**Background**
We build finished pool equipment for a large manufacturer, which sells it under several labels and reopens the price with us every year. It wants a cordless tracked pool cleaner for private pools. Owners will lower it in, let it work alone, lift it out wet and empty it themselves.

**Goals**
- Clean floor, walls and waterline of pools up to 50 m² and 2 m deep.
- Sweep a path at least 250 mm wide at 10 m/min or more.
- Run 90 minutes on a charge, rated 11.1 V and 65 W mean draw.
- Pump at least 9 m³/h and hold back grit of 0.2 mm.
- Carry 1 kg of wet debris, in at least 2 litres of room.
- Let the owner empty the filter without tools and without turning the cleaner over. Dirt must not fall back while the filter is lifted.

**Constraints**
- Volume: 40,000 a year.
- Factory cost: 130 euros at most without charger, with room to come down in later price rounds.
- Size: no more than 420 mm long, 450 mm wide and 290 mm high, to fit the customer's carton.
- Mass: 7.5 kg dry at most.
- One wet hand must be able to lift it out. The lifting point takes 100 N, which includes water still inside.
- Electrical parts sealed to IP68 at 2 m.
- It charges from the customer's existing charger: 12.6 V, 1.8 A, barrel plug 5.5 × 2.5 mm.
- It lives in chlorinated or salted water and dries in full sun.
- No cable or hose may hang outside in use.

**Design reasoning**

**1. What holds it on a wall**

The wall decides more than the floor does. I aim for about 1.2 N of weight in water, so that it sinks but can climb, and I estimate 1.5 N of drag. The tracks must therefore grip with 2.7 N, and with 8.7 N when 1 kg of sand lies in the basket (2.7 + 5 × 1.2).

- Suction: a closed skirt round the inlet, 66 × 260 mm, stands 8 mm off the floor, and a soft lip round it halves that gap. At 10 m³/h water enters under the lip at 1.07 m/s (2.78 l/s through 652 × 4 mm). Two velocity heads are 1.13 kPa, which on 172 cm² gives about 19.5 N.
- Jet: the same flow leaves a 59 mm duct at 1.0 m/s and pushes back with 2.8 N.

At a friction of 0.5 the two give 11 N, and still 9.0 N at 9 m³/h. Without the lip they would give 3.9 N, enough for little more than an empty basket. A centrifugal pump with a side outlet would lose the jet and leave 7.9 N at 9 m³/h, which is too little. So an axial propeller blows straight out of the top. The casing's seams are lapped, so that the pump draws through the skirt and not through the joints.

**2. Filter beside the pump**

A filter tray underneath would mean turning the cleaner over, so the basket lifts out of the top. Stacked under the pump it would not fit: 23 mm of floor, 156 mm of basket and 147 mm from motor to grille make 326 mm, against 290. Side by side, the basket fills one end under a hinged lid and the sealed unit stands in the middle.

The basket holds about 2.8 litres (143 cm² of side area × 23.5 cm, less inlet and handle well). It drops over an inlet neck. A rubber flap on its collar shuts when the flow stops, so the dirt stays in. The walls carry woven polyester with 0.18 mm openings.

**3. One motor a side for track and brush**

The roller could have its own motor, but that adds a motor, a driver and another sealed shaft. Instead, the driven wheel on each side has a ring gear of 66 teeth, module 2. A motor pinion of 14 teeth drives it, and an identical pinion takes power off for half the roller. A motor on the wheel's axle would need a 330:1 gearbox in place of 70:1, and the roller would still need the ring gear.

- Track: 110 rpm ÷ 4.71 = 23.3 rpm. At 487 mm a turn that is 11.4 m/min.
- Torque: 0.5 N m less 0.1 for the roller, × 4.71 × 0.9, less 0.15 in the bushes, gives 1.5 N m a wheel. Climbing needs 0.1 N m (1.35 N × 77 mm), or 0.33 with 1 kg of sand. The rest covers grit, the bending track and dragging fins.
- Tooth load: 0.5 N m ÷ 14 mm = 36 N, or about 7.5 MPa at the root of an 8 mm wide acetal tooth. At the 2 A limit it is 10 MPa.
- Bearings: a 688 ball bearing guides each drive shaft. The pinion runs in its own HDPE bush and floats on the shaft, so the tooth load does not bend the shaft at its lip seal.
- Roller: 0.1 N m at 50 mm gives 2 N at the fins. They move three times as fast as the track and reach 1.5 mm below it.

Steering is by the difference between the tracks, so the roller is split in two.

**4. Tracks without a tensioner**

Each TPU track is moulded for 197.8 mm centres and stretched over wheels at 200 mm, for an estimated 14 N of tension. That saves a sliding axle a side. All four wheels come from one tool, with sprocket and ring gear, though only two use the gear. Both choices serve the cost aim.

**5. One sealed box**

Separate housings for three motors, battery and board would each need a lid and cable glands. One PC-ABS tub holds them all under one cover, with 16 screws and a 3.53 mm silicone cord squeezed by 24%. At 2 m the water presses the cover on with about 470 N (0.02 MPa × 94 × 252 mm). The 3 mm floor sees about 9 MPa (0.5 × 0.02 × (88/3)²).

The pump motor takes 44 W and gives 29 W at the shaft (0.1 N m at 2,775 rpm). The other 15 W would cook it in a plastic box. It therefore sits on a die-cast aluminium flange in the pumped water. The propeller is fixed directly to its shaft, behind two lip seals.

Twelve 18650 cells of 3 Ah give 11.1 V and 12 Ah, or 133 Wh. One that fails can give off some 6 litres of gas within seconds, which could burst the box. A relief valve in the cover opens outward at 0.3 bar and then passes about 7 l/s (0.6 × 50 mm² × 220 m/s). Water outside presses it shut, and air that the sun warms from 20 to 70 °C reaches only 0.17 bar. The slide switch moves a magnet toward a Hall switch inside the box, so no lever passes through the wall.

**6. The grip**

The 100 N lift the middle of a bar held by screws 129 mm to either side, so the bending moment is 6.5 N m. Two ribs inside the bar, with its skin and edges, keep this to about 20 MPa in ASA. The load then goes through gusseted cups of the frame and four screws to the chassis. There are 32 mm for fingers under the bar. Two drain flaps lie at the far end, which hangs low.

**7. Making, at 40,000 a year**

- Casing, wheels, tub, gears and propeller: injection moulded, with 0.6 to 1° of draft and walls mostly of 2 to 3 mm.
- ASA for the casing, clear PC for port cap and lamp window, ABS for chassis and wheels, acetal for pinions and wheel bushes, glass-filled PBT for the motor seats.
- Seats of the drive bearings and of the pump's lip seals: bored after moulding or casting.
- Filter panels: die-cut, then laid in the basket's mould.
- Drive shafts: turned from 316 stainless and ground.
- Flaps and perimeter seal: pressed silicone.
- Skirt lip: moulded in TPU and glued on.
- Trim weights: two sawn stainless bars, 12 × 12 × 85 mm.
- Bought: motors, battery, bearings, lip seals, O-rings, charging jack, relief valve, lamp, screws and pins.

**8. Leads**

The battery's and motors' leads stay inside the box. Those between tub and cover have enough slack to be plugged with the cover lying beside the tub. Only the lamp's lead runs outside the box, under the casing, to a sealed M8 plug. It is long enough to lift the hood.

**9. Assembly and service**

1. Fit stop pins, drain flaps, skirt lip, support wheels and trim weights to the chassis.
2. Clamp the battery in the tub; fit gear motors and seal housings.
3. Build pump, sockets, relief valve, Hall switch and board into the cover. Plug the leads, close the box and leak-test it through its test port, by vacuum, which keeps the relief valve shut.
4. Fit propeller and duct, then screw the unit into the chassis from below.
5. Offer up the roller; drop in the basket.
6. Build top, grip, lid, latch and frame as one hood and lower it on.
7. On each side fit frame screws, pinions, wheels, track, caps and side plate.

For service, the side plate pulls off by hand and the wheel caps are prised off, to reach the track and axle screws.

**10. Check against the brief**

- Path width: met, 275 mm, of which about 7 mm at the roller's middle ring is not brushed.
- Speed: met by calculation at rated load, 11.4 m/min. The gear motors are wound to need only 8.9 V for that, and the board holds them there on a fuller battery, so that they draw no more power. With the battery nearly flat, at 9 V, drivers and leads take an estimated 0.6 V, which leaves about 102 rpm at the motor, or 10.6 m/min. That is only 6% over the 10 asked, on an estimate, so it is to be measured; a drop past 0.9 V calls for thicker leads. Motors wound for a fifth less speed would make about 77 rpm there, or 8 m/min.
- Pool size: 90 minutes sweep about 280 m², against some 110 m² of floor and walls. Met on area; coverage to be tested.
- Wall and waterline: to be tested. With 1 kg of sand the margin is 11 N against 8.7, and only 9.0 against 8.7 if the flow falls to 9 m³/h. With the battery nearly flat that load is missed: 8.5 m³/h leaves about 8 N (22.3 N × 0.85² × 0.5), until the pump has the faster motor named under Flow. Slimy tiles could use it up. Without the lip, so would about 200 g of sand in the basket, which weighs 1.2 N in water. At the waterline each 100 ml that rises clear adds 1 N; how high it may climb has to be worked out, and the board must turn it back there. What the lip costs in flow, and which debris it shuts out, is to be tested.
- Run time: met by calculation, 123 minutes when new at the rated draw (133 Wh ÷ 65 W), if the battery is run flat; to be tested. With all three motors at their rated load, 6.4 A empties 12 Ah in 112 minutes, and a pack that has lost a fifth still has the 9.6 Ah for 90 (6.4 A × 1.5 h). Cells of 2.3 Ah in the same size would last only 86 minutes at that load. Those of 3 Ah cost more, and the 36 g or so that they add is taken off the trim weights. All motors at rated load take 71 W, so a mean of 65 W leaves each gear motor about 10 W of its 13; that is to be measured.
- Flow: the blades sweep 18 m³/h and I expect 10 after slip. Of the shaft's 29 W the lip takes about 2.4 (2.78 l/s × 0.85 kPa). To be tested. Missed with the battery nearly flat: at 9 V the pump turns an estimated 15% slower, which leaves about 8.5 m³/h. A pump motor wound for a quarter more speed must replace this one, and the board must hold it at 8.9 V on a fuller battery, so that it draws no more power. It then takes about 5 A (44 W ÷ 8.9 V) in place of 4, so the board's 5 A limit must rise with it.
- Grit: the mesh meets it with 0.18 mm openings. The basket's cover has 0.2 to 0.4 mm of play at its edges and no seal, and the basket's collar only rests on the inlet neck, so what slips past either is to be tested. Gaps that wide let 0.2 mm grit through, a miss: cover and collar each need a soft seal, and the collar's must stay closed when the basket floats up against the lid. What form the seals take, and how hard the owner must then press cover and basket home, has to be worked out.
- Debris room: met, 2.8 litres. The 1 kg load is to be tested.
- Emptying: met, no tools, from above. How well the flap holds wet dirt back is to be tested.
- Size: met, about 373 × 406 × 260 mm over ribs, side plates, port cap and fins.
- Mass: 6.6 kg estimated, within the limit; to be weighed.
- Lifting point: the bar meets 100 N by calculation, at about 20 MPa where ASA yields near 40; the frame's cups and the screws are to be pull-tested. Someone who lifts faster than the body drains can exceed that. A broken grip drops the cleaner on a foot, so bar, cups and screws must be sized and pull-tested for a body full of water, which adds mass. That is missed so far: how much water a quick lift brings up, and what sizes it calls for, has to be worked out.
- IP68: to be tested on every unit.
- Charger: met, with a 5.5 × 2.5 mm jack under a screwed cap.
- Sun and pool water: to be tested. In a box at 70 °C the cells would pass the 60 °C usually allowed: how warm they get has to be worked out, and the box may need a heat shield. Salt eats die-cast aluminium beside stainless screws, so the pump flange needs a sealed coating under its paint, and the latch spring must be 316, not 304.
- No outside cable: met.
- Cost: not costed; parts, tools and labour must be added up against the 130 euros, with room below, before release. One wheel tool, one pinion tool, no roller motor and no tensioner serve it; the larger cells, the skirt lip and the relief valve add to it.

Weak spots still open: debris thicker than 4 mm stays outside the skirt unless it bends the lip, so the customer must say what it has to pick up, and the lip may need slits. A track that creeps cannot be retensioned; if too little of its 14 N lasts in tests, it must be moulded for shorter centres. At rated load the gear motors shed 15 W (2 × (13.3 − 5.8)) in the closed box: how warm the cells get has to be worked out, and the motors may need a metal path to the water. The motor drivers share the closed box with lithium cells. Drivers of 0.57 Ω would turn 1.3 W each into heat (1.5² × 0.57) and could pass 130 °C there, so these have 0.2 Ω and make 0.45 W. How hot they get is to be tested, and so is the relief valve with a failing cell. If that cell sets off the next, the pack needs barriers. The filter's two seals, a grip for a body full of water, the faster pump motor, the pump flange's sealed coating and the latch spring of 316 aren't in the model below yet; all five hold up its release.

design.py (build123d, millimetres) builds the pieces and their assembly, and ends with product, the parts list, where each made piece names the folder of its shop programs. Its other words: bodies: what moves as one, the first standing still; joins: how the copies of a body hold; joints: a tree, each at 0 in the pose drawn; after: joints that move first; holds_by: the pair that keeps a setting, or hand, or load; stops: copies that meet at the end of a range; couples: gears, screws, belts and cables; followers: pushed along until they touch; springs: their two ends; cables: drawn only; order: each copy with the way it comes from, and how far; show: about six seconds of the product at work; comes_out: pulls right out; limbs: a latch, tab or flap that bends as part of its piece; yearly: how many are made in a year; spec: the ratings, loads, sizes and flows of such a product; drives: what moves each axis; tools: tool points with their payload. Part 1 of 4:

FILE: design.py
import functools
import math

from build123d import *


# The lid end lies at +x, the handle end at -x. Sizes named _Y are distances from the centre plane.
DRAFT = 1  # usual mould draft, degrees
FINE_DRAFT = 0.6  # on deep walls, ribs and seats
WALL = 2.4  # chassis and frame
SKIN = 2.2  # top, lid and grip
SEAM = 0.5  # gap between outer panels
LAP, LAP_T = 3, 2  # ledges under the seams, which make the pump draw through the inlet
PLAY, GRIP = 0.3, 0.1  # running play of moulded pieces, and how much smaller a hole is than what is pressed into it
SMALL, MEDIUM, LARGE = 2.9, 3.5, 4.2  # thread-forming screws
PILOT = {SMALL: 2.3, MEDIUM: 2.8, LARGE: 3.3}
CLEAR = {SMALL: 3.2, MEDIUM: 3.9, LARGE: 4.6, 3: 3.4, 4: 4.3}
BOSS = {SMALL: 6.4, MEDIUM: 7.4, LARGE: 8.8}

# Running gear
AXLE_X, AXLE_Z = 100, 85
WHEEL_Y, WHEEL_W = 157.5, 39  # inner face and width of a wheel
RIM_TEETH, RIM_TIP, RIM_ROOT, RIM_BORE = 70, 76.3, 70.8, 68.2  # sprocket that drives the track
RIM_FROM, RIM_TO = 11, 34  # its teeth, from the inner face
TRACK_TEETH, TRACK_RIBS = 127, 64  # stretched, the inner teeth have the sprockets' pitch
TRACK_W, TRACK_IN, TRACK_OUT, TRACK_TIP = 40.5, 75.9, 79, 71.2  # its inner teeth are 4.7 high
TRACK_X = AXLE_X - 1.1  # it is moulded on shorter centres, and stretched 0.6% over the sprockets: 14 N in TPU of 85 Shore A
TRACK_LINE = (TRACK_IN + TRACK_OUT) / 2  # pitch radius: the middle of the band keeps its length in a bend
TRACK_L = 4 * TRACK_X + 2 * math.pi * TRACK_LINE
MODULE, RING_TEETH, PINION_TEETH, SHIFT, BACKLASH = 2, 66, 14, 0.3, 0.3  # final drive
RATIO = RING_TEETH / PINION_TEETH
CENTRES = MODULE * (RING_TEETH - PINION_TEETH) / 2
RING_W, RING_OUT = 10.5, 71.8
DISH_Z, DISH_R, WEB = 22.5, 55, 2.5  # raised middle of the wheel's web
HUB_D = 38
BUSH_D, STUB_D, BUSH_Y, STUB_Y = 32, 26, 154.5, 182.8  # wheel bush on its stub axle
DISC_D, DISC_T, DISC_DEEP = 40, 2.5, 4
CAP_D, CAP_Y, CAP_H, CAP_WALL, CAP_EDGE = 151, 194.5, 8, 2, 6
SPOKES = 5
PETAL = [(9.5, 0), (18, 9.5), (39, 19), (60.5, 14.5), (65, 0)]  # half of a large recess, at the face
PETAL_FLOOR = [(23, 0), (27, 7.5), (40, 13.5), (54, 10.5), (57.5, 0)]
PETAL_DEEP = 5.5
FLUTE = (17, 57.5, 1.4, 7, 4)  # narrow recess: from, to, half widths there, depth
HOOK_R, HOOK_W, HOOK_T, BARB, CAP_RAMP = 45, 8, 2.2, 0.6, 0.4  # snap hooks of caps and side plates; a cap prises off over its ramps
WHEEL_TURN = {-1: 90 - 360 / RIM_TEETH, 1: 90 - 1.5 * 360 / RIM_TEETH}  # handle end, lid end
PLATE_Y, PLATE_H, PLATE_HALF, PLATE_TIP, PLATE_ARC = 192.5, 10.5, 75, 71, 78
PLATE_CREASE = (125, 109)  # centre and radius of the crease beside each wheel
PLATE_HOOK, PLATE_POST, PLATE_SEAT = 10, 24, 176  # hooks and posts above and below the axles; where the posts meet the chassis
PLATE_ARM, PLATE_STAYS = 16, (36, 57)  # free length of a hook; four posts near the tips keep the plate from rocking
PLATE_RAMP = (20, 4)  # length and depth of the lead-in behind each tip, which guides the track's teeth past the plate

# Body: the arched top, seen from the side at its edge (x, z, crown across the width)
ARCH = [(-125, 234.8, 13.5), (-85, 235, 13), (-55, 233, 10), (-15, 228.3, 5.5), (28, 220.3, 2), (56, 211.8, 3), (85, 197.8, 4.5),
        (114, 179, 5), (137, 159, 4.5), (154, 139, 3.5), (166.5, 117.5, 2), (173.5, 97, 0.7), (176.2, 80, 0), (177.6, 62, 0)]
# Sections of the frame (z, x of the nose, x at the corners, half width, corner radius)
HULL = [(70, -180, -178, 155.9, 18), (120, -171, -169, 155, 18), (145, -163.5, -161, 154.3, 18), (168, -154.5, -151, 153.4, 18),
        (190, -143, -138.5, 151.8, 18), (210, -129, -123, 149.6, 18), (228, -114, -106, 147, 18), (252, -90, -79, 142.5, 17)]
HULL_EDGE = 3.5
PANEL_Y = 141  # half width of top and lid
SEAM_X = 28
SKIRT_Z, CHEEK_Z, GATE_X = 120, 77.5, -171.1  # lower edge of the frame, and of its cheeks at the hinge
TOP_PLAN = [(-136, 48, 8), (-106.5, 72, 8), (-94, PANEL_Y, 15)]  # corners of the top's front edge, with their radii
CHANNEL_Z, CHANNEL_Y = 214.5, 68  # floor of the sunk band at the seam
GRIP_BACK, GRIP_BAR = -52.5, (-102, -79.5)
GRIP_FRONT = [(-129, 41), (GRIP_BAR[0], 53)]  # the two mouths of the grip, in plan
GRIP_TOP = [(GRIP_BAR[1], 58), (GRIP_BACK, 47)]
GRIP_FLOOR = 194
BAR_SEAM, BAR_Z, BAR_R, BAR_WALL = 235.2, 226.5, 7, 2  # round underside of the grip's bar
BEAM_X, BEAM_Z, BEAM_T = (-93.5, -84.5), 231.2, 2  # two ribs that run through the bar to the front screws of the top
BAR_SCREWS, BAR_SEAT = [(sum(BEAM_X) / 2, s * 42) for s in (-1, 1)], 229.1
PUMP_X = -16
GRILLE_Z, GRILLE_TILT, GRILLE_D, DUCT_D, GRILLE_FOOT = 233.5, 7, 66, 59, 211
GRILLE_RINGS, GRILLE_SPOKES, GRILLE_BAR, GRILLE_DEEP = (13, 39), 6, 1.4, 5
PORT = (-42, -109)
PORT_HOLE, PORT_Z = 38, 232
STRAP_SLOT = (-18, -105)
SLIDER = (-46, 109)
SLIDER_L, SLIDER_W, SLIDER_TRAVEL, SLIDER_Z, STEM_D = 27, 13, 6, 230, 6
DETENT_X, DETENT_Y, DETENT_ARM, DETENT_TOOTH, DETENT_CREST, DETENT_FLANK = -7, 8.6, (16, 1.2, 6), 2.3, 0.34, 30  # sprung teeth that snap over a crest, about 5 N at the knob
LAMP_ENDS, LAMP_W = ((-166.5, 136), (-143, 190)), 9  # window under the grip
TOP_SCREWS = [(x, s * y, z) for x, y, z in ((BEAM_X[1], 129, 221), (10, 131, 211)) for s in (-1, 1)]
GRIP_SCREWS = [(x, s * y, 228) for x, y in ((-94, 67), (-80.5, 69)) for s in (-1, 1)]
FRAME_SCREWS, FRAME_SCREW_Z, FRAME_SCREW_Y, FRAME_BOSS_Y = (-AXLE_X, AXLE_X), 126, 154.4, 152.2  # reached through the windows of the wheels
LID_CHANNEL = [(3, 62, 7.5, 11), (4, CHANNEL_Y, 7.3, 12), (5, 73, 6.8, 11), (6, 79, 6, 9.5), (7, 85, 4.8, 7.5), (8, 91, 3.4, 5.5),
               (9, 96, 1.9, 4), (10, 100, 0.4, 3), (11, 103, -1.2, 3)]  # row of ARCH, half width, depth, width of the slope
HINGE, HINGE_PIN, LID_OPEN, LID_FLANGE = (171.6, 83), 4, 105, 12
KNUCKLE_R, KNUCKLE_GAP = 6.4, 0.2  # the lid's foot is round about its pivots, and turns in a hollow of the chassis
HEEL_X, HEEL_Z, HEEL_T, STOP_R, STOP_ANGLE = 159, 54.5, 4.7, 30, 240.9  # heels of the lid, and where their stop pins would lie beside them when it is shut
HEEL_ROOT = 152.6  # the heel is wider at its root
LID_REST, RAIL_Z = 209, 138  # lugs of the frame under the lid's free edge; lower end of the rails under its sides
LID_RIB_Y, LID_RIB_H, LID_RIBS_Z, LID_GUSSETS = 124, 1.8, (104, 114), (14, 36)  # ribs inside the lid
LATCH_X, LATCH_Y, LATCH_Z = 30.8, 55.5, 216.3  # front edge, half width and top of the latch
LATCH_PIVOT, LATCH_PIN, LATCH_OPEN = (38.5, 207.5), 3, 15
LATCH_HOOK_Y, LATCH_LUG_Y, CATCH_Z, CATCH_SLOPE = 44, 52.5, 189.5, 35  # the catch faces the pivot, so that a pull on the lid does not turn the latch
POCKET_Z, POCKET_END = 194, (71, 41)  # floor and far corner of the finger pocket
SPRING_X, SPRING_D, SPRING_WIRE, SPRING_FREE = 34, 4.6, 0.6, 25
SPRING_L = LATCH_Z - 3 - POCKET_Z

# Chassis
FLOOR_Z, SIDE_Y, SIDE_IN, SIDE_TOP = 17, 145, 141.3, 160
TAIL_X, TAIL_Z, LEDGE_Z = 174.5, 77, SKIRT_Z - 2.6
STEP_X, TAIL_FLOOR, TAIL_R = (141, 146), 40, 14  # the floor steps up, so that tail and support wheels stay inside the tracks' round when it rears up a wall
MOUTH_Z, MOUTH_Y = 8, 130  # a closed skirt round the inlet
LIP_Z, LIP_TOP, LIP_T = 4, 14, 1.5  # soft lip round the skirt: the flow under it draws the cleaner on with about 19 N
BUMPERS, BUMPER_X, BUMPER_Z = (-110, -27, 27, 110), 177.5, 76.9
ROLLER_ANGLE = 224
ROLLER = (-AXLE_X + CENTRES * math.cos(math.radians(ROLLER_ANGLE)), AXLE_Z + CENTRES * math.sin(math.radians(ROLLER_ANGLE)))
DRIVE = (-AXLE_X + CENTRES, AXLE_Z)
WELL_R, HOOD_X, GUARD_R = 53, -165, 75
NECK_X, NECK_Y, NECK_Z = (50, 84), 72, 88
FLAP_T, FLAP_PEGS, PEG_D = 1.5, (-54, -18, 18, 54), 3
DRAIN, DRAIN_SIZE, DRAIN_PEGS = (120.5, 98), (36, 80), (-28, 0, 28)  # at the end that hangs low when the cleaner is lifted out
CASTOR, CASTOR_D, CASTOR_W, CASTOR_PIN, KEEPER_SCREW, KEEPER_D = (157, 41), 24, 12, 4, 15, 16
CASTOR_Z = TAIL_FLOOR + CASTOR_PIN / 2
CUP_D, CUP_Y, CUP_Z = 20, 18, 52  # round cups beside the humps, about the keepers' bosses
PARTITION_X, PARTITION_Z, PARTITION_GAP = 24, 105, (100, 122)  # water runs through its two gaps to the drains
SIDE_RIBS = (48, 78, 122, 138)
WEIGHT, WEIGHT_X = (12, 85, 12), (-66, 6)  # trim weights: with them it weighs about 1.2 N in water, so that it sinks, and yet is light enough to climb a wall
SHANK_D, SHANK_Y, SLEEVE_D, SLEEVE_Y = 14, 128, 18, 158.1  # pinion shank and the bush it runs in
PINION_Y, PINION_W, SHAFT_D, SHAFT_FLAT, SHAFT_Y = 158.5, 8, 8, 7, 140
SPACER_D, SPACER_L, WASHER_T = 4, 3.3, 0.5  # the screw of a drive pinion seats on a spacer, so that the pinion floats between shaft and bush

# Roller
CLEANING_W, ROLLER_RING_D, CORE_D, CORE_END_D = 275, 68, 52, 54.8
CENTRE_RING_W, FINS, FIN_T, FIN_WAVE, FIN_CUTS, SLEEVE_T, STRETCH = 5, 10, 1.6, 3, 3, 3, 0.55
BRUSH_L = (CLEANING_W - CENTRE_RING_W) / 2 - PLAY
FIN_BITE = 1.5  # the fins reach that far past the tracks, and bend on the floor
ROLLER_PIN_D, ROLLER_PIN_L, ROLLER_BORE = 8, 70, 8.2
VENTS, VENT_D, VENT_R = 6, 8, 17  # holes that let the air out of each core
THRUST_D, THRUST_H = 21, 1.3  # a collar on each roller end runs against the side wall, and keeps the core on its lugs

# Filter basket
BASKET_Z, BASKET_WALL = 23, 2
BASKET_FOOT, BASKET_LEAN = (38.5, 136, 117), (0.7, 9.5, 2)  # front, back and half width at the floor; lean of those walls
BASKET_R, BASKET_GAP = 10, 10
COLLAR_Z, COLLAR_FLARE = NECK_Z + WALL, (4, 10)  # the collar's deck lies on the inlet neck; its mouth is flared
SEAT_X, SEAT_W, COVER_PLAY = 60, 1.5, 0.2  # the upper walls step out from here on, and the cover lies on the step
BASKET_SILL, TAIL_SILL = 177, 118  # tops of its front and back wall
BASKET_PIVOT, BASKET_BAR, MESH_T, COVER_OPEN = (54, 188), 7, 0.3, 115
COVER_GAP = 0.7  # between the cover's flanges and the shut lid
HANDLE_X, HANDLE_Y, HANDLE_Z, HANDLE_WELL = (92, 104), 45, 173, (68, 150)  # bar over the load; back and floor of the well under it
TAB_X, TAB_T, TAB_W, TAB_Z, TAB_BARB, TAB_BITE = 153.6, 1.5, 16, 97, 102, 1.5  # sprung catch of the cover

# Sealed motor unit
TUB_X, TUB_Y, TUB_R, TUB_Z, TUB_TOP, TUB_WALL = (-76, 18), 126, 12, 34, 130, 3
CORD, GROOVE_W, GROOVE_DEEP, GROOVE_OUT, RIM_OUT, EAR_OUT, FLANGE_OUT = 3.53, 4.6, 2.69, 0.9, 5.2, 8.2, 12.6  # face seal; _OUT from the tub's wall
WEIGHT_Z = TUB_Z - WEIGHT[2] - 0.2
TUB_FEET = [(x, s * 108) for x in (-62, 4) for s in (-1, 1)]
DECK_Z, DOME_Z, DOME_D, DOME_BORE, SEAL_TOWER_Z = 141, 160, 53, 45.6, 178
FLANGE_D, FLANGE_T, FLANGE_SCREWS, FLANGE_RING, FLANGE_GATE = 64, 3, 58, 47, 31.5  # metal flange of the pump motor, which the pumped water cools
PUMP_Z = DOME_Z - FLANGE_T
NOSE_D, NOSE_Y, NOSE_BORE, NOSE_STEP, CARRIER_D, NOSE_RING = 50, 135, 45.1, 129, 41.4, 55
MOTOR_Y, BEARING_Y, SEAL_Y, SEAL_D, SEAL_W = 89, 112.5, 120, 16, 7
GM_D, GM_GEARS, GM_CAN, GM_CAN_L, GM_OFF, GM_RING = 37, 24, 34.5, 30.8, 7, 31  # 37 mm gear motor
GM_SHAFT, GM_FLAT, GM_SHAFT_L, GM_FLAT_L, GM_BOSS, GM_BOSS_H = 6, 5.5, 21, 12, 12, 6
NOSE = (DRIVE[0] + GM_OFF, AXLE_Z)
COUPLING_D, COUPLING_Y, GRUB_Y, SOCKET_DEEP, TAP_DEEP = 11.5, 95.5, 104, 15, 9
BEARING_D, BEARING_W, BEARING_SEAT, ABUTMENT_D, ABUTMENT_L = 16, 5, 15.97, 10, 0.5  # bearing 688; the shaft's shoulder meets its inner ring only
PUMP_D, PUMP_L, PUMP_BOSS, PUMP_RING, PUMP_SHAFT, PUMP_FLAT = 45, 70, 15, 34, 6, 5
PROPELLER_Z, PROPELLER_H, PROPELLER_D, PROPELLER_HUB, PROPELLER_PITCH, BLADES = 189, 14, 57, 13, 45, 3
DUCT_FOOT, DUCT_Z, DUCT_EAR, DUCT_LEGS = 151, 181, 40, 12
PORT_THREAD, PORT_PITCH, PORT_GRIP, PORT_NECK, PORT_SHOULDER, PORT_TOP = 24, 2, 9.5, 18, 244, 253
PORT_STEM, PORT_FLATS, PORT_STEM_L, PORT_SEAT, PORT_PANEL, PORT_RING, O_RING_ROOM = 12, 11, 14, 229.5, 4, 16, 1.15  # M12 x 1 neck of a DC panel socket
NUT_Z, NUT_FLATS, NUT_HEAD, NUT_THREAD = 120, 19, 9, 12  # its sleeve nut reaches down out of the tower to a spanner
HALL_Z, MAGNET_X = 213, 10.5
HALL = (SLIDER[0] + MAGNET_X + SLIDER_TRAVEL + 5, SLIDER[1])  # the magnet gives 10 mT here when on, and under 1 mT when off
HALL_BODY, HALL_ROOF, HALL_BORE, HALL_EAR = (4, 6, 2), HALL_Z - 2.5, 20, 15
GLAND_DEEP = 0.78  # seats of the O-rings of 1 mm cord
PACK, PACK_X, PACK_PLAY = (75, 206, 20), -29, 0.8  # twelve cells, with sleeve and strips, and the protection board at one end
PAD, PAD_ROOM = (50, 10, 3), 2.2  # foam between the pack and its clamps
CLAMP_SCREWS, CLAMP_Y, CLAMP_Z = (-21, 21), 112, 47
BOARD, BOARD_AT, BOARD_T, BOARD_HOLES = (82, 66), (-29, 62, 128), 1.6, (72, 56)
ELECTRODES, TEST_PORT, TAG_L, TAG_T = [(2, -58), (2, -80)], (-56, -80), 12.25, 0.3
LAMP_SOCKET, LAMP_THREAD, LAMP_TAIL, PLUG_BEND, PLUG_ARM = (-56, -48), 10, 12, 15, 24  # M8 A panel socket with its angled plug
VALVE, VALVE_THREAD, VALVE_TAIL, VALVE_NUT = (-29, 68), 12, 8, 3  # lets out gas from a failed cell; it ends 5 mm above the board
PLUGS = {"pack": (34, 12), "charge": (35, 1), "switch": (35, -9), "thermistor": (35, -18), "pump": (20, 27), "water": (-9, 28), "near motor": (-22, 28),
         "far motor": (-35, 12), "lamp": (-35, -6)}  # on the board, which hangs with its parts downward


def slope(degrees):
    return math.tan(math.radians(degrees))


def polar(r, degrees):
    return r * math.cos(math.radians(degrees)), r * math.sin(math.radians(degrees))


def post(d, foot, tip, at=(0, 0), draft=FINE_DRAFT):
    """A round boss or core pin along z, d across at its foot and narrowing to its tip."""
    plane = Plane((*at, foot), z_dir=(0, 0, tip - foot), x_dir=(1, 0, 0))
    h = abs(tip - foot)
    return Solid.make_cone(d / 2, d / 2 - h * slope(draft), h, plane) if draft else Solid.make_cylinder(d / 2, h, plane)


def stud(d, foot, tip, at, draft=0):
    """The same along y, at (x, z)."""
    return post(d, foot, tip, (at[0], -at[1]), draft).rotate(Axis.X, -90)


def pilot(size, mouth, end, at=(0, 0), pin=post):
    """The cored hole for a thread-forming screw."""
    return pin(PILOT[size] + 0.12, mouth, end, at, FINE_DRAFT)


def outline(points, plane=Plane.XY):
    """A face through corners (u, v) or (u, v, radius)."""
    face = Face(Wire.make_polygon([p[:2] for p in points]))
    for u, v, r in (p for p in points if len(p) > 2 and p[2]):
        face = face.fillet_2d(r, [face.vertices().sort_by_distance((u, v, 0))[0]])
    return plane * face


def both_sides(points):
    """The corners of a figure that is even about v = 0, from those of one half."""
    return [*points, *((p[0], -p[1], *p[2:]) for p in reversed(points) if p[1])]


def level(z):
    return Plane.XY.offset(z)


def upright(y):
    return Plane.XZ.offset(-y)


def across(points, y0, y1):
    """A side view (x, z), drawn out from y0 to y1."""
    return Solid.extrude(outline(points, upright(y0)), (0, y1 - y0, 0))


def skin(*faces, ruled=True):
    return Solid.make_loft([f.outer_wire() for f in faces], ruled)


def block(x0, x1, y0, y1, foot, tip, r=0, draft=FINE_DRAFT):
    """A rib, pad or pocket along z, with these sizes at its foot and narrowing to its tip."""
    return skin(*(outline([(x0 + e, y0 + e, q), (x1 - e, y0 + e, q), (x1 - e, y1 - e, q), (x0 + e, y1 - e, q)], level(z))
                  for z, e in ((foot, 0), (tip, abs(tip - foot) * slope(draft))) for q in [max(r - e, 0.3) if r else 0]))


def box(x0, x1, y0, y1, z0, z1):
    return Solid.make_box(abs(x1 - x0), abs(y1 - y0), abs(z1 - z0), Plane((min(x0, x1), min(y0, y1), min(z0, z1))))


def turned(points):
    """A body of revolution about z, from its section (r, z) or (r, z, radius)."""
    return Solid.revolve(outline(points, Plane.XZ), 360, Axis.Z)


def pair(*shapes):
    """These features and their twins on the other side of the centre plane."""
    return [*shapes, *(s.mirror(Plane.XZ) for s in shapes)]


def around(shape, count, start=0):
    return [shape.rotate(Axis.Z, start + k * 360 / count) for k in range(count)]


def d_bore(d, flat, foot, tip, draft=0):
    """A shaft or bore with one flat, which faces +x."""
    return post(d, foot, tip, draft=draft) - block(flat - d / 2, d, -d, d, foot, tip, 0, -draft)


def arch_point(row, y, depth):
    """A point of the arched top at one row of ARCH, that deep under its face."""
    (x0, z0, _), (x, z, crown), (x1, z1, _) = ARCH[max(row - 1, 0)], ARCH[row], ARCH[min(row + 1, len(ARCH) - 1)]
    return Vector(x, y, z) + Vector(z0 - z1, 0, x1 - x0).normalized() * (crown * (1 - (y / PANEL_Y) ** 2) - depth)


@functools.cache
def under_arch(depth):
    """All that lies that deep under the arched top."""
    run, sections = [0], []
    for a, b in zip(ARCH, ARCH[1:]):
        run.append(run[-1] + math.dist(a[:2], b[:2]))
    for y in (-170, 0, 170):
        line = [arch_point(row, y, depth) for row in range(len(ARCH))]
        corners = [line[-1], Vector(-200, y, 50), Vector(-200, y, 225), line[0]]
        sections.append(Wire([Edge.make_spline(line, parameters=run), *(Edge.make_line(a, b) for a, b in zip(corners, corners[1:]))]))
    return Solid.make_loft(sections)


@functools.cache
def hull(depth):
    """The sloping nose, round corners and leaning sides of the body, that deep under their face."""
    sections = []
    for k, (z, nose, corner, half, r) in enumerate(HULL):
        a, b = HULL[max(k - 1, 0)], HULL[min(k + 1, len(HULL) - 1)]
        back, y = depth * math.hypot(1, (b[1] - a[1]) / (b[0] - a[0])), half - depth
        corners = [(corner + back, y, z), (200, y, z), (200, -y, z), (corner + back, -y, z)]
        face = Face(Wire([Edge.make_three_point_arc(corners[3], (nose + back, 0, z), corners[0]), *(Edge.make_line(p, q) for p, q in zip(corners, corners[1:]))]))
        sections.append(face.fillet_2d(r - depth, face.vertices().group_by(Axis.X)[0]))
    return skin(*sections, ruled=False)


@functools.cache
def body(depth):
    """The whole outer form, or what lies that deep inside it."""
    with BuildPart() as form:
        add(hull(depth))
        add(under_arch(depth), mode=Mode.INTERSECT)
        if depth < HULL_EDGE - 1:
            crown = max((f for f in form.faces() if f.center().Z > 180), key=lambda f: f.area)
            fillet([e for e in crown.edges() if e.bounding_box().max.Z > 100], HULL_EDGE - depth)
    return form.part.solid()


def arch_height(x, y):
    """Near enough for the depth of a blind hole."""
    (x0, z0, c0), (x1, z1, c1) = next(rows for rows in zip(ARCH, ARCH[1:]) if rows[1][0] > x)
    t = (x - x0) / (x1 - x0)
    return z0 + t * (z1 - z0) + (c0 + t * (c1 - c0)) * (1 - (y / PANEL_Y) ** 2)


def top_plan(grow, end):
    """The outline of the top from above, grown by a seam, back to x = end."""
    corners = [(x - grow, y + grow, r) for x, y, r in TOP_PLAN]
    return Solid.extrude(outline(both_sides([*corners, (end, PANEL_Y + grow)]), level(40)), (0, 0, 230))


def lamp_plane():
    """On the lamp window's face: y runs up the nose, z points out."""
    (x0, z0), (x1, z1) = LAMP_ENDS
    return Plane(((x0 + x1) / 2, 0, (z0 + z1) / 2), x_dir=(0, -1, 0), z_dir=(z0 - z1, 0, x1 - x0))


def lamp_slot(grow, foot, tip, draft=0):
    w, h = LAMP_W / 2 + grow, math.dist(*LAMP_ENDS) / 2 + grow
    return block(-w, w, -h, h, foot, tip, w - 0.3, draft)


def lamp_hole():
    """Its lower end is level, so that a slide can leave it."""
    w, h = LAMP_W / 2, math.dist(*LAMP_ENDS) / 2
    ends = [outline([(u, v, w - 0.3) for u, v in ((-w, foot), (w, foot), (w, h), (-w, h))], level(z)) for z, foot in ((-5, 0.9 - h), (5, -3.7 - h))]
    return lamp_plane() * skin(*ends)


def skirt_line():
    """The frame's lower edge, seen from the side."""
    return [(-200, SKIRT_Z), (135, SKIRT_Z), (158, CHEEK_Z), (210, CHEEK_Z)]


def top_ledge():
    """The ledge of the frame under the edge of the top."""
    band = top_plan(SEAM + LAP_T, SEAM_X - SEAM) - top_plan(SEAM - LAP, SEAM_X + 5) - box(-200, 60, -170, 170, 30, 192.5)
    under = SKIN + 0.1 + LAP_T
    flanks = [side & under_arch(under) for side in pair(box(-95, 60, 120, 170, 180, 250))]
    return (band & hull(SKIN + 0.1) & under_arch(SKIN + 0.1)) - (hull(under) & under_arch(under)) - flanks


def lid_rail():
    """A web beside the lid's side flange, with a foot under it."""
    y, seat = PANEL_Y + SEAM, LID_FLANGE + PLAY
    section = [(y - 0.05, 1.4), (y + LAP_T + 0.1, 1.4), (y + LAP_T - PLAY, seat + LAP_T), (y - LAP + 0.1, seat + LAP_T), (y - LAP, seat), (y - 0.25, seat)]
    rail = Solid.make_loft([Wire.make_polygon([arch_point(row, *corner) for corner in section]) for row in range(3, 11)])
    return rail & box(SEAM_X + SEAM + 1, 200, 0, 170, RAIL_Z, 250)


def gusset(start, end, root, deep):
    """A rib that hangs from z = root between two points of the plan; deep is how far at each of them."""
    length, heading = math.dist(start, end), math.degrees(math.atan2(end[1] - start[1], end[0] - start[0]))
    side = across([(-1, root + 1), (length + 1, root + 1), (length + 1, root - deep[1]), (-1, root - deep[0])], -5, 5)
    return Pos(*start) * Rot(0, 0, heading) * (block(0, length, -BEAM_T / 2 - 0.1, BEAM_T / 2 + 0.1, root, root - max(deep) - 1) & side)


def beam_slot():
    """Lets the top's rear rib into a front cup."""
    x, y, z = TOP_SCREWS[1]
    return block(x - BEAM_T / 2 - 0.4, x + BEAM_T / 2 + 0.4, y - 12, y, 245, z + 3.5)


def make_frame():
    ledge, edge = SKIN + 0.1, PANEL_Y + SEAM
    with BuildPart() as frame:
        add(body(0))
        add(body(WALL), mode=Mode.SUBTRACT)
        # inner cheeks that carry the lid's pivots
        add([web & body(WALL / 2) for web in pair(block(163, 190, edge - 1, edge + WALL + 0.5, 135, CHEEK_Z - 1))])
        add(top_plan(SEAM, 210), mode=Mode.SUBTRACT)
        add([top_ledge(), *pair(lid_rail())])
        # cups that take the bosses of the top, each on a shelf and gussets from the walls
        for x, y, z in TOP_SCREWS:
            s = math.copysign(1, y)
            shelf = block(x - 9, x + 9, *sorted((y - s * 8, s * 160)), 245, 200, 3) & (under_arch(ledge + 0.05) - under_arch(ledge + 2.4)) & hull(WALL / 2)
            spans = [((x, y + s * 5), (x, s * 156)), *([((x - 5, y), (x - 32, y))] if x < 0 else [])]
            ribs = [gusset(*span, z + 16, (15 + WALL, 34)) & under_arch(ledge + 1) & hull(WALL / 2) for span in spans]
            add([shelf, post(13.2, 245, z - WALL, (x, y), DRAFT) & under_arch(ledge + 1), *ribs])
            add([post(8.6, 245, z, (x, y), DRAFT), post(CLEAR[MEDIUM], z + 1, z - 5, (x, y), 0)], mode=Mode.SUBTRACT)
        add(pair(beam_slot()), mode=Mode.SUBTRACT)
        lug = Solid.extrude(outline([(131, LID_REST), (edge, LID_REST), (edge + 0.2, 225), (160, 225), (160, 198), (131.1, LID_REST - 3)], Plane.YZ.offset(SEAM_X + SEAM)), (1.8, 0, 0))
        add([rest & body(WALL / 2) for rest in pair(lug)])  # the shut lid rests on these
        add(across([*skirt_line(), (210, 30), (-200, 30)], -170, 170), mode=Mode.SUBTRACT)
        for x in FRAME_SCREWS:
            add(pair(stud(CLEAR[MEDIUM], 150, 160, (x, FRAME_SCREW_Z)), stud(8, FRAME_SCREW_Y, 160, (x, FRAME_SCREW_Z))), mode=Mode.SUBTRACT)
        add(stud(HINGE_PIN - GRIP, -160, 160, HINGE), mode=Mode.SUBTRACT)
        add(lamp_hole(), mode=Mode.SUBTRACT)
        add(block(GATE_X, GATE_X + 2, -7, 7, SKIRT_Z, SKIRT_Z + 2.4))  # flat for the gate
    return frame.part


def top_channel(depth):
    """The sunk band of the top, from the grip to the seam."""
    side, front = 0.6 * depth, 0.85 * depth
    floor = outline(both_sides([(-66 - front, 47 + side, 5 + side), (45, CHANNEL_Y + 3 + side)]), level(CHANNEL_Z - depth))
    brim = Plane((0, 0, 233 - 0.5 * depth), x_dir=(1, 0, -0.205), z_dir=(0.205, 0, 1))
    return skin(floor, outline(both_sides([(-85 - front, 68 + 1.6 * side, 10 + side), (50, 92 + 1.6 * side)]), brim))


def outlet_mound(depth):
    """The raised land round the grille."""
    line = [Vector(x, -90, z - depth) for x, z in ((-60, 234), (-35, 233), (-10, 230.2), (10, 225.6), (SEAM_X, 216.8), (42, 207))]
    corners = [line[-1], Vector(42, -90, 190), Vector(-60, -90, 190), line[0]]
    side = Face(Wire([Edge.make_spline(line), *(Edge.make_line(a, b) for a, b in zip(corners, corners[1:]))]))
    plan = skin(*(outline(both_sides([(x + 1.1 * depth, y0 - 1.1 * depth, 6 - depth), (40, y1 - 1.1 * depth)]), level(z))
                  for z, x, y0, y1 in ((208, -47, 48, 68), (236, -34, 38, 58))))
    return plan & Solid.extrude(side, (0, 180, 0))


@functools.cache
def top_form(depth):
    """The body with the band sunk into it and the mound raised in that."""
    return (body(depth) - top_channel(depth)) + outlet_mound(depth)


def slider_bed(grow, foot, tip, draft):
    x, y = SLIDER
    w = SLIDER_W / 2 + PLAY + grow
    return block(x - SLIDER_L / 2 - grow - PLAY, x + SLIDER_L / 2 + SLIDER_TRAVEL + grow + PLAY, y - w, y + w, foot, tip, w - 0.3, draft)


def grip_mouths():
    (x0, y0), (x1, y1) = GRIP_FRONT
    (x2, y2), (x3, y3) = GRIP_TOP
    return [Solid.extrude(outline(both_sides(corners), level(195)), (0, 0, 60))
            for corners in ([(x0, y0, 2), (x1, y1, 2)], [(x2, y2, 6), (x3, y3, 2)])]


def grille_plane():
    return Plane((PUMP_X, 0, GRILLE_Z)).rotated((0, GRILLE_TILT, 0))


def grip_beam():
    """Two ribs through the grip's bar, deeper outside the tunnel, where the front one runs into the rear one."""
    (front, rear), (_, y, z), knee, t = BEAM_X, TOP_SCREWS[1], GRIP_SCREWS[1][1] + 6, BEAM_T / 2 + 0.05
    ribs = [block(front - t, front + t, -knee, knee, 250, BEAM_Z), block(rear - t, rear + t, -y, y, 250, z + 4) - box(-120, -60, -knee - 2, knee + 2, 200, BEAM_Z)]
    bend = y - 15 - (rear - front)
    return ribs + pair(gusset((front, knee - 1), (front, bend + 0.4), 250, (250 - BEAM_Z, 246 - z)), gusset((front, bend), (rear, y - 15), 250, (246 - z, 246 - z)))


def seam_ledge():
    """Reaches under the lid's free edge and round its finger pocket, but for the latch's hooks."""
    top, side, floor = LID_REST - 0.1, LATCH_Y + 3.6, POCKET_Z - SKIN - 0.2
    section = [(0, floor), (side, floor), (side, top), (130.5, top), (130.5, LID_REST - SKIN), (side + LAP_T, LID_REST - SKIN), (side + LAP_T - 0.2, CATCH_Z), (0, CATCH_Z)]
    band = Solid.extrude(outline([*section[1:-1], *((-y, z) for y, z in section[-2:0:-1])], Plane.YZ.offset(SEAM_X - SEAM)), (LAP, 0, 0))
    return band - pair(box(20, 40, LATCH_HOOK_Y - 2.6, LATCH_HOOK_Y + 2.6, 180, 200))


def detent_crest():
    """A chevron beside the slider's bed: a tooth of the magnet holder rests against either flank."""
    x, y, run = SLIDER[0] + DETENT_X + SLIDER_TRAVEL / 2, SLIDER[1], SLIDER_TRAVEL / 2 + 1.5
    crest, foot = DETENT_Y + DETENT_CREST, SLIDER_Z - 9.5
    chevron = lambda s, e, z: outline([(x + u, y + s * (crest + v), r) for u, v, r in (
        (0, -e, 0.5), (run + e, run * slope(DETENT_FLANK) - e / 2, 0), (run + e, run * slope(DETENT_FLANK) + 1.8 + 1.5 * e, 0), (0, 1.8 + e, 0),
        (-run - e, run * slope(DETENT_FLANK) + 1.8 + 1.5 * e, 0), (-run - e, run * slope(DETENT_FLANK) - e / 2, 0))], level(z))
    return [skin(chevron(s, 0, foot), chevron(s, 0.22, foot + 19)) for s in (-1, 1)]


def make_top():
    end, at = SEAM_X - SEAM, (PUMP_X, 0)
    with BuildPart() as top:
        add(top_form(0))
        add(top_form(SKIN), mode=Mode.SUBTRACT)
        add(top_plan(0, end), mode=Mode.INTERSECT)
        add(box(-200, 60, -170, 170, 30, 190), mode=Mode.SUBTRACT)
        add(grip_mouths(), mode=Mode.SUBTRACT)
        inside = top_form(SKIN / 2)
        # flange along the seam, with the lip that the latch hooks under
        add(across([(end - SKIN - 0.2, 235), (end, 235), (end, LID_REST - SKIN), (end - SKIN + 0.1, LID_REST - SKIN)], -138, 138) & inside)
        lip, side = end - SKIN + 0.3, LATCH_Y + 3.4 + LAP_T
        add(across([(end - SKIN + 0.1, 208), (end, 208), (end, CATCH_Z), (end - 0.5, CATCH_Z), (lip, CATCH_Z + (end - 0.5 - lip) * slope(CATCH_SLOPE))], -side, side))
        add(seam_ledge())
        # edges and ribs of the grip's bar, and bosses for the frame, the liner and the bar's underside
        (x0, x1), tunnel = GRIP_BAR, grip_room(-PLAY)
        add([edge & inside & tunnel for edge in (across([(x0, 250), (x0 + BAR_WALL, 250), (x0 + BAR_WALL - 0.2, BAR_SEAM), (x0, BAR_SEAM)], -70, 70),
                                                 across([(x1, 250), (x1 - BAR_WALL, 250), (x1 - BAR_WALL + 0.2, BAR_SEAM), (x1, BAR_SEAM)], -70, 70))])
        add([rib & inside for rib in grip_beam()])
        for screws, size in ((TOP_SCREWS, MEDIUM), (GRIP_SCREWS + [(*at, BAR_SEAT + BAR_WALL) for at in BAR_SCREWS], SMALL)):
            add([post(BOSS[size] + (1.2 if abs(y) < 50 else 0.4), 250, z, (x, y)) & inside for x, y, z in screws])
            add([pilot(size, z - 1, arch_height(x, y) - SKIN - 0.4, (x, y)) for x, y, z in screws], mode=Mode.SUBTRACT)
        # outlet: a tube with a round, sloping brim, and the grille in it
        with BuildPart() as tube:
            add(post(GRILLE_D, GRILLE_FOOT + 8, 245, at))
            add(post(GRILLE_D, GRILLE_FOOT + 8, GRILLE_FOOT, at))
            split(bisect_by=grille_plane(), keep=Keep.BOTTOM)
            fillet(tube.faces().sort_by(Axis.Z)[-1].edges(), 2.2)
        add(post(DUCT_D, GRILLE_FOOT - 1, 245, at), mode=Mode.SUBTRACT)
        with BuildPart():
            for d in GRILLE_RINGS:
                add(post(d + GRILLE_BAR, 215, 245, at, 0) - post(d - GRILLE_BAR, 215, 245, at, 0))
            spoke = box(GRILLE_RINGS[0] / 2, DUCT_D / 2 + 1, -GRILLE_BAR / 2, GRILLE_BAR / 2, 215, 245)
            add([Pos(*at) * s for s in around(spoke, GRILLE_SPOKES)])
            split(bisect_by=grille_plane().offset(-0.4), keep=Keep.BOTTOM)
            split(bisect_by=grille_plane().offset(-GRILLE_DEEP), keep=Keep.TOP)
        # bed and slot of the slide switch; well of the charging port, and the slot for its strap
        add([part & inside for part in (slider_bed(SKIN, 240, SLIDER_Z - SKIN, DRAFT), *detent_crest())])
        add(slider_bed(0, SLIDER_Z, 240, -12), mode=Mode.SUBTRACT)
        (x, y), r = SLIDER, STEM_D / 2 + 0.15
        add(block(x - STEM_D / 2, x + SLIDER_TRAVEL + STEM_D / 2, y - r, y + r, 220, 235, STEM_D / 2 - 0.1, 0), mode=Mode.SUBTRACT)
        x, y = STRAP_SLOT
        add(post(PORT_HOLE + 4.3, 245, PORT_SEAT - SKIN, PORT) & inside)
        add([post(PORT_HOLE + 0.3, 245, PORT_SEAT, PORT, DRAFT), post(27.4, 220, 245, PORT, 0), block(x - 2, x + 2, y - 6, y + 6, 220, 245, 1.9, 0)], mode=Mode.SUBTRACT)
    return top.part


def grip_room(grow):
    """The tunnel for the hand, open upward."""
    side = across([(-140, 207 - grow), (-127, 207 - grow, 8), (-107, GRIP_FLOOR - grow, 20 + grow), (GRIP_BACK - 2 + grow, GRIP_FLOOR - grow, 10 + grow),
                   (GRIP_BACK + 0.5 + grow, 250), (-140, 250)], -80, 80)
    plan = skin(*(outline(both_sides([(-145, a + grow), (-90, b + grow, 30), (-40, c + grow)]), level(z))
                  for z, a, b, c in ((185, 35, 44, 43), (255, 51, 62, 60))))
    return side & plan


def make_grip_liner():
    with BuildPart() as liner:
        add(grip_room(2))
        for x, y, z in GRIP_SCREWS:
            add(block(x - 4.5, x + 4.5, *sorted((math.copysign(42, y), y + math.copysign(4.5, y))), z, z - 2, 3, 0))
        add(grip_room(0), mode=Mode.SUBTRACT)
        add(top_form(SKIN + 0.2), mode=Mode.INTERSECT)
        add([post(CLEAR[SMALL], z + 1, z - 3, (x, y), 0) for x, y, z in GRIP_SCREWS], mode=Mode.SUBTRACT)
        add(block(BEAM_X[0] - BEAM_T / 2 - PLAY, BEAM_X[1] + BEAM_T / 2 + PLAY, -70, 70, BEAM_Z - 0.2, 255, 0, -DRAFT), mode=Mode.SUBTRACT)  # the top's ribs pass here
    return liner.part


def make_grip_bar():
    """Closes the grip's bar from below with a round face for the fingers."""
    (x0, x1), top = GRIP_BAR, BAR_SEAM - 0.1
    trough = lambda e: across([(x0 + e, top + e), (x0 + e + 0.2, BAR_Z + e, BAR_R - e), (x1 - e - 0.2, BAR_Z + e, BAR_R - e), (x1 - e, top + e)], -70 - e, 70 + e)
    with BuildPart() as bar:
        add(trough(0))
        add(trough(BAR_WALL), mode=Mode.SUBTRACT)
        add(grip_room(-PLAY), mode=Mode.INTERSECT)
        add([post(9.6, BAR_Z + 1, BAR_SEAT + BAR_WALL, at, DRAFT) for at in BAR_SCREWS])
        add([hole for at in BAR_SCREWS for hole in (post(6.2, BAR_Z, BAR_SEAT, at, DRAFT), post(CLEAR[SMALL], BAR_Z, top, at, 0))], mode=Mode.SUBTRACT)
    return bar.part


def lid_channel(depth):
    """The sunk band of the lid, which widens and runs out towards the hinge."""
    sections = []
    for row, half, deep, bank in LID_CHANNEL:
        w, rise = half + 0.3 * depth, 6
        floor = [arch_point(row, y, deep + depth) for y in (-w, 0, w)]
        wide = w + bank * rise / max(deep, 2) + bank
        corners = [floor[2], arch_point(row, wide, depth - rise), arch_point(row, wide, -25), arch_point(row, -wide, -25), arch_point(row, -wide, depth - rise), floor[0]]
        sections.append(Wire([Edge.make_three_point_arc(*floor), *(Edge.make_line(a, b) for a, b in zip(corners, corners[1:]))]))
    return Solid.make_loft(sections)


@functools.cache
def lid_form(depth):
    return under_arch(depth) - lid_channel(depth)


def finger_pocket(grow):
    (x, y), wide = POCKET_END, LATCH_Y + PLAY + 0.2
    plan = skin(*(outline(both_sides([(20, wide + grow + e), (49, wide + grow + e, 3), (x + 14, y - 9 + 1.2 * grow + e)]), level(z)) for z, e in ((185, 0), (230, 0.7))))
    return plan & across([(15, POCKET_Z - grow), (52 + 0.3 * grow, POCKET_Z - grow, 12 + grow), (x + 16 + grow, 212 - grow), (x + 16 + grow, 235), (15, 235)], -70, 70)


def lid_stop():
    x, z = polar(STOP_R, STOP_ANGLE - LID_OPEN)
    return HINGE[0] + x, HINGE[1] + z


def heel_line():
    """Side view of a heel: widest at its root, and clear of the stop pin's way."""
    return [(HEEL_ROOT - 0.4, 146), (HEEL_ROOT + 0.4, 74, 6), (HEEL_X, 61), (HEEL_X + 0.1, HEEL_Z), (200, HEEL_Z), (200, 146)]


def lid_ribs():
    """A low rib along each side, two across near the foot, and gussets under the finger pocket."""
    inside = lid_form(SKIN / 2)
    band = under_arch(SKIN / 2) - under_arch(SKIN + LID_RIB_H)
    sides = [rib & band for rib in pair(box(SEAM_X + 1, 200, LID_RIB_Y - 0.65, LID_RIB_Y + 0.65, max(LID_RIBS_Z), 230))]
    cross = []
    for z in LID_RIBS_Z:  # their upper flanks stand upright, so that the core can leave them
        row = next(k for k in range(len(ARCH)) if ARCH[k + 1][1] < z)
        t = (ARCH[row][1] - z) / (ARCH[row][1] - ARCH[row + 1][1])
        tips = [arch_point(row, y, SKIN + LID_RIB_H) * (1 - t) + arch_point(row + 1, y, SKIN + LID_RIB_H) * t for y in (-PANEL_Y + 1, 0, PANEL_Y - 1)]
        edge = Edge.make_three_point_arc(*(Vector(p.X, p.Y, z) for p in tips))
        plan = Face(Wire([edge, *(Edge.make_line(a, b) for a, b in ((edge @ 1, (200, PANEL_Y - 1, z)), ((200, PANEL_Y - 1, z), (200, 1 - PANEL_Y, z)), ((200, 1 - PANEL_Y, z), edge @ 0)))]))
        cross.append(Solid.extrude(plan, (-0.2, 0, 10)) & inside)
    webs = [gusset((52, y), (84, y), 206, (14.2, 11)) & inside for y in LID_GUSSETS]
    return sides + cross + pair(*webs)

def make_lid():
    front, (px, pz) = SEAM_X + SEAM, LATCH_PIVOT
    with BuildPart() as lid:
        add(lid_form(0))
        add(lid_form(SKIN), mode=Mode.SUBTRACT)
        inside = lid_form(SKIN / 2)
        add(finger_pocket(SKIN) & inside)
        # side flanges, and the flanges that rest on the frame's lugs
        flanges = pair(Solid.extrude(outline([(PANEL_Y - 2, 60), (PANEL_Y + 3, 60), (PANEL_Y + 3, 240), (PANEL_Y - 3.6, 240)], Plane.YZ), (190, 0, 0))
                       - across([(20, LID_REST + 0.5), (43, LID_REST + 0.5), (60, 185), (20, 185)], 130, 150))
        add([f & (under_arch(SKIN / 2) - under_arch(LID_FLANGE)) for f in flanges])
        add([f & inside for f in pair(across([(20, LID_REST), (front + 1.7, LID_REST), (front + 2, 230), (20, 230)], LATCH_Y + 1.5, 145))])
        add(lid_ribs())
        add(box(front, 200, -PANEL_Y, PANEL_Y, HINGE[1] - KNUCKLE_R - 1, 250), mode=Mode.INTERSECT)
        # a heel beside each pivot swings up against a stop pin
        heel = block(HEEL_ROOT - 2, 190, PANEL_Y - HEEL_T, 150, 145, HEEL_Z) & across(heel_line(), 100, 160)
        add(pair(heel - [box(100, 200, 100, 160, 70, 150) - inside, box(100, 200, PANEL_Y, 160, 50, 150)]))
        foot = across([(HINGE[0] - 1.4, HEEL_Z - 5), (HINGE[0] - 1.1, HINGE[1]), (200, HINGE[1]), (200, HEEL_Z - 5)], -150, 150)
        add(foot - stud(2 * KNUCKLE_R, -160, 160, HINGE), mode=Mode.SUBTRACT)
        add(pair(stud(8.4, PANEL_Y - 3, PANEL_Y, HINGE)))
        add(finger_pocket(0), mode=Mode.SUBTRACT)
        # slots for the latch's hooks, the rests that stop it, and the peg of its spring
        add(across([(front, POCKET_Z - 1), (front + 1.7, POCKET_Z - 1), (front + 1.5, POCKET_Z + 6.5), (front, POCKET_Z + 6.5)], -LATCH_Y - 1.5, LATCH_Y + 1.5))  # keeps the pump from drawing through the pocket
        add(pair(box(20, px + 1.5, LATCH_HOOK_Y - 2.1, LATCH_HOOK_Y + 2.1, 185, POCKET_Z + 7.5)), mode=Mode.SUBTRACT)
        add(pair(block(px + 3, px + 7, LATCH_LUG_Y - 2.5, LATCH_Y + 1.5, POCKET_Z - 1, pz - 4)))
        add(post(3, POCKET_Z - 1, POCKET_Z + 4, (SPRING_X, 0), 3))
        add([stud(HINGE_PIN + PLAY, -150, 150, HINGE), stud(LATCH_PIN - GRIP, -LATCH_Y - 6, LATCH_Y + 6, LATCH_PIVOT),
             *pair(stud(LATCH_PIN + 3, PANEL_Y - 6, 150, LATCH_PIVOT))], mode=Mode.SUBTRACT)
    return lid.part


def latch_paddle(depth):
    """The paddle: a flat land, and a bevel that falls to a bowed finger edge."""
    x0, y, z = LATCH_X + depth, LATCH_Y - depth, LATCH_Z - depth
    sections = []
    for height, back, tip, narrow in ((203 - depth, 47.5, 51, 0), (208.5 - depth / 2, 47.3, 50.8, 0.1), (z + 0.5, 41.5, 43, 0.3)):
        w, e = y - narrow, narrow / 2
        corners = [(back - depth, w - 4, height), (back - depth - 4, w, height), (x0 + e, w, height), (x0 + e, -w, height), (back - depth - 4, -w, height), (back - depth, 4 - w, height)]
        sections.append(Face(Wire([Edge.make_three_point_arc(corners[-1], (tip - depth, 0, height), corners[0]), *(Edge.make_line(a, b) for a, b in zip(corners, corners[1:]))])))
    return skin(*sections) & across([(25, 190), (60, 190), (60, z - 3), (25, z + 0.6)], -60, 60)


def latch_hook():
    """Side view of a hook: its barb rises behind the top's lip, and its nose is a lead-in."""
    lip, root = SEAM_X - SEAM - SKIN, LATCH_X - 0.2
    barb = CATCH_Z - 0.4 + 2.3 * slope(CATCH_SLOPE)
    return [(root + 0.2, 204.5), (root, CATCH_Z - 0.4), (lip + 1.8, CATCH_Z - 0.4), (lip - 0.5, barb), (lip - 1.3, barb - 0.6),
            (lip + 2.5, CATCH_Z - 4.6, 3), (root + 4.2, CATCH_Z - 4.2, 2.5), (root + 4.6, 215), (root + 1, 215), (root + 1, 205.5)]


def make_latch():
    pz = LATCH_PIVOT[1]
    with BuildPart() as latch:
        add(latch_paddle(0))
        add(latch_paddle(2), mode=Mode.SUBTRACT)
        inside = latch_paddle(1)
        add([lug & inside for lug in pair(block(20, 55, LATCH_LUG_Y - 0.2, 60, 220, pz - 4))])
        add(box(20, 60, -60, 60, 190, pz - 4), mode=Mode.SUBTRACT)
        add(pair(across(latch_hook(), 0, LATCH_Y) & block(20, 40, LATCH_HOOK_Y - 1.7, LATCH_HOOK_Y + 1.7, 216, CATCH_Z - 6)))
        # the front wall gives way to the spring, which sits on a peg
        add(block(LATCH_X - 3, SPRING_X + SPRING_D / 2 + 0.3, -SPRING_D / 2 - 0.4, SPRING_D / 2 + 0.4, 200, LATCH_Z - 3, 2), mode=Mode.SUBTRACT)
        add([post(SPRING_D + 0.4, LATCH_Z - 3, LATCH_Z - 1.5, (SPRING_X, 0), 0), post(3, LATCH_Z - 2, LATCH_Z - 6, (SPRING_X, 0), 3)])
        add(stud(LATCH_PIN + 0.2, -60, 60, LATCH_PIVOT), mode=Mode.SUBTRACT)
    return latch.part


def make_slider():
    """The knob of the switch; its origin is the middle of its sole."""
    x, y = SLIDER_L / 2, SLIDER_W / 2
    with BuildPart() as slider:
        add(block(-x, x, -y, y, 0, 7, y - 0.3, 3))
        fillet(slider.faces().sort_by(Axis.Z)[-1].edges(), 2)
        add(block(2 - x, x - 2, 2 - y, y - 2, 0, 5, y - 2.3, 3), mode=Mode.SUBTRACT)
        add(post(STEM_D + 0.12, 6, -7))
        add([box(2.3, 5, -5, 5, -8, -3.5), pilot(SMALL, -7, 4.5)], mode=Mode.SUBTRACT)
    return slider.part


def make_port_cap():
    """Screws on the M24 x 2 neck of the charging port; its origin is the middle of its mouth."""
    seat, root = PORT_SHOULDER - PORT_Z + O_RING_ROOM, (PORT_THREAD - PORT_PITCH) / 2
    with BuildPart() as cap:
        add(turned([(PORT_THREAD / 2, 0), (15.6, 0), (15.4, seat - 1, 0.8), (13.8, seat + 1), (13.4, 24.5, 1.5), (0, 24.5), (0, 22.3), (9.35, 22.3),
                    (9.5, seat), (root, seat), (root + 0.05, PORT_GRIP), (PORT_THREAD / 2, PORT_GRIP)]))
        add(around(post(1.8, 0, seat - 1.5, (15.4, 0)), 24))  # knurl
        add(around(post(3, 25, seat + 1.5, (14.1, 0)), 12), mode=Mode.SUBTRACT)  # flutes
        add(post(9, 24, 26.5, draft=5))  # the strap's button
        add(post(4.4, 27, 24.5, draft=5), mode=Mode.SUBTRACT)
    return cap.part


def make_lamp_window():
    """A clear plug with a flange inside the frame and two cheeks that hold the lamp."""
    with BuildPart() as window:
        add(lamp_slot(-0.05, -2.9, 0.2))
        add(lamp_slot(2, -2.9, -4.5, DRAFT))
        add(lamp_slot(-1.8, -4.5, -1.6, DRAFT), mode=Mode.SUBTRACT)
        add([block(s * 5 - 1, s * 5 + 1, -15, 15, -4, -9) for s in (-1, 1)])
    return window.part


def petal(points, grow, z):
    (x0, _), (x1, y1), (x2, y2), (x3, y3), (x4, _) = points
    tip, near, far = Vector(x0 - grow, 0, z), Vector(x3 + 0.8 * grow, y3 + 0.7 * grow, z), Vector(x3 + 0.8 * grow, -y3 - 0.7 * grow, z)
    flank = [(x2, y2 + grow), (x1 - 0.7 * grow, y1 + 0.7 * grow)]
    line = [near, *(Vector(x, y, z) for x, y in flank), tip, *(Vector(x, -y, z) for x, y in reversed(flank)), far]
    return Face(Wire([Edge.make_spline(line, parameters=[0, 1.1, 2.1, 2.9, 3.7, 4.7, 5.8]), Edge.make_three_point_arc(far, (x4 + grow, 0, z), near)]))


def cap_form(depth):
    """The face of a wheel cap with its five large and five narrow recesses, or what lies that deep under it."""
    r, h = CAP_D / 2 - depth, CAP_H - depth
    r0, r1, w0, w1, deep = FLUTE
    large = skin(petal(PETAL_FLOOR, 0.45 * depth, h - PETAL_DEEP), petal(PETAL, 0.45 * depth, h + 0.2))
    ramp = Plane((r0, 0, h + 0.1), x_dir=(r1 - r0, 0, -deep), z_dir=(deep, 0, r1 - r0))
    narrow = skin(outline(both_sides([(0, 0.5 + 0.5 * depth), (r1 - r0 - 2.5 + 0.6 * depth, w1 - 2 + 0.6 * depth, 1.5)]), ramp),
                  outline(both_sides([(r0 - 1, w0 + 0.5 * depth), (r1 + 0.6 * depth, w1 + 0.6 * depth, 1.5)]), level(h + 0.3)))
    foot = -bool(depth)
    disc = turned([(0, foot), (r, foot), (r - 0.2, h, CAP_EDGE - depth), (0, h)])
    return disc - around(large, SPOKES, 180 / SPOKES) - around(narrow, SPOKES)


def snap_hook(root, catch, grip, width, ramp=0):
    """An arm down from z = root; its face at x = 0 has a notch that takes a wall from z = catch up over grip. The barb falls by ramp."""
    tip = catch - 4
    with BuildPart() as hook:
        add(block(-HOOK_T, 0, -width / 2, width / 2, tip, root, 0, -FINE_DRAFT))
        add(across([(-BARB, catch), (BARB, catch - 2 * ramp), (BARB, catch + grip), (-BARB, catch + grip)], -width, width), mode=Mode.SUBTRACT)
        add(across([(-BARB - 0.5, tip), (0.4, tip + 3.6), (2, tip)], -width, width), mode=Mode.SUBTRACT)
    return hook.part.solid()


def make_wheel_cap():
    with BuildPart() as cap:
        add(cap_form(0))
        add(cap_form(CAP_WALL), mode=Mode.SUBTRACT)
        hook = snap_hook(CAP_H - PETAL_DEEP - 1, WHEEL_Y + DISH_Z - CAP_Y - 0.1, WEB + 0.1, HOOK_W, CAP_RAMP)
        add(around(Pos(HOOK_R + BARB, 0) * hook, SPOKES, 180 / SPOKES))
    return cap.part


def plate_form(depth):
    """The waisted side plate, with a bevel along each wheel, or what lies that deep inside it."""
    (x, r), h, half, foot = PLATE_CREASE, PLATE_H - depth, PLATE_HALF - depth, -bool(depth)
    ring = lambda x, r, z: Face(Wire.make_circle(r, Plane((x, 0, z), x_dir=(1, 0, 0))))
    wheel = skin(ring(AXLE_X, PLATE_ARC + depth, -2), ring(AXLE_X, PLATE_ARC + depth + 0.2, h - 3.6), ring(x + 1, r + 1.2 + 0.4 * depth, h + 0.2))
    section = outline([(-half, foot), (half, foot), (half - 0.2, h, 3.5 - depth), (0.2 - half, h, 3.5 - depth)], Plane.YZ.offset(-PLATE_TIP))
    return Solid.extrude(section, (2 * PLATE_TIP, 0, 0)) - [wheel, wheel.rotate(Axis.Z, 180)]


def plate_ramps(beyond=0):
    """The wedges that the lead-ins take from the back of the side plate, drawn on that far past its tips."""
    length, deep = PLATE_RAMP
    start, end = PLATE_TIP - length, PLATE_TIP + beyond
    wedge = across([(start, -1), (start, 0), (end, deep * (end - start) / length), (end, -1)], -2 * PLATE_HALF, 2 * PLATE_HALF)
    return around(wedge, 2)


def plate_catch(s):
    """Where the inside of the chassis's wall lies, for the side plate's upper (1) or lower (-1) hook."""
    return SIDE_Y - PLATE_Y - side_wall(AXLE_Z + s * PLATE_HOOK) - 0.05


def make_side_plate():
    """Its y points up. It is pulled off over the ramps of its barbs with about 60 N."""
    u, v = PLATE_STAYS
    with BuildPart() as plate:
        add(plate_form(0))
        add([plate_form(CAP_WALL), *plate_ramps()], mode=Mode.SUBTRACT)
        # two hooks through the chassis wall with a web between them, two posts on its spigots, and stays against frame and chassis
        add(block(-0.6, 0.6, -PLATE_HOOK, PLATE_HOOK, plate_catch(1) + PLATE_ARM, PLATE_H - 1, 0, -FINE_DRAFT))
        for s, stay in ((-1, SIDE_Y), (1, FRAME_SCREW_Y + 0.2)):
            hook = snap_hook(PLATE_H - 1, plate_catch(s), SIDE_Y - PLATE_Y - plate_catch(s) + PLAY, 10, CAP_RAMP)
            add(Pos(0, s * (PLATE_HOOK + BARB)) * hook.rotate(Axis.Z, s * 90))
            for at, end in (((0, s * PLATE_POST), PLATE_SEAT), ((-u, s * v), stay + 0.2), ((u, s * v), stay + 0.2)):
                add(post(12, PLATE_H - 1, end - PLATE_Y, at) - (box(-80, 80, -80, 80, 0, 20) - plate_form(CAP_WALL / 2)))
                add(post(8.2, end - PLATE_Y, PLATE_H, at) - (box(-80, 80, -80, 80, 0, 20) - plate_form(CAP_WALL)), mode=Mode.SUBTRACT)
    return plate.part


def side_wall(z):
    """Thickness of the chassis's side wall at that height."""
    return SIDE_Y - SIDE_IN - (z - FLOOR_Z - WALL) * slope(FINE_DRAFT)


def track_place(run):
    """That far along the track's pitch line from the middle of its upper run: x points out of the loop."""
    half, bend = TRACK_L / 2, math.pi * TRACK_LINE
    turn, run = 180 * (run // half), run % half
    if run < TRACK_X:
        x, angle = run, 90
    elif run < TRACK_X + bend:
        x, angle = TRACK_X, 90 - math.degrees((run - TRACK_X) / TRACK_LINE)
    else:
        x, angle = half - run, -90
    return Rot(0, 0, turn) * Pos(x, 0) * Rot(0, 0, angle)
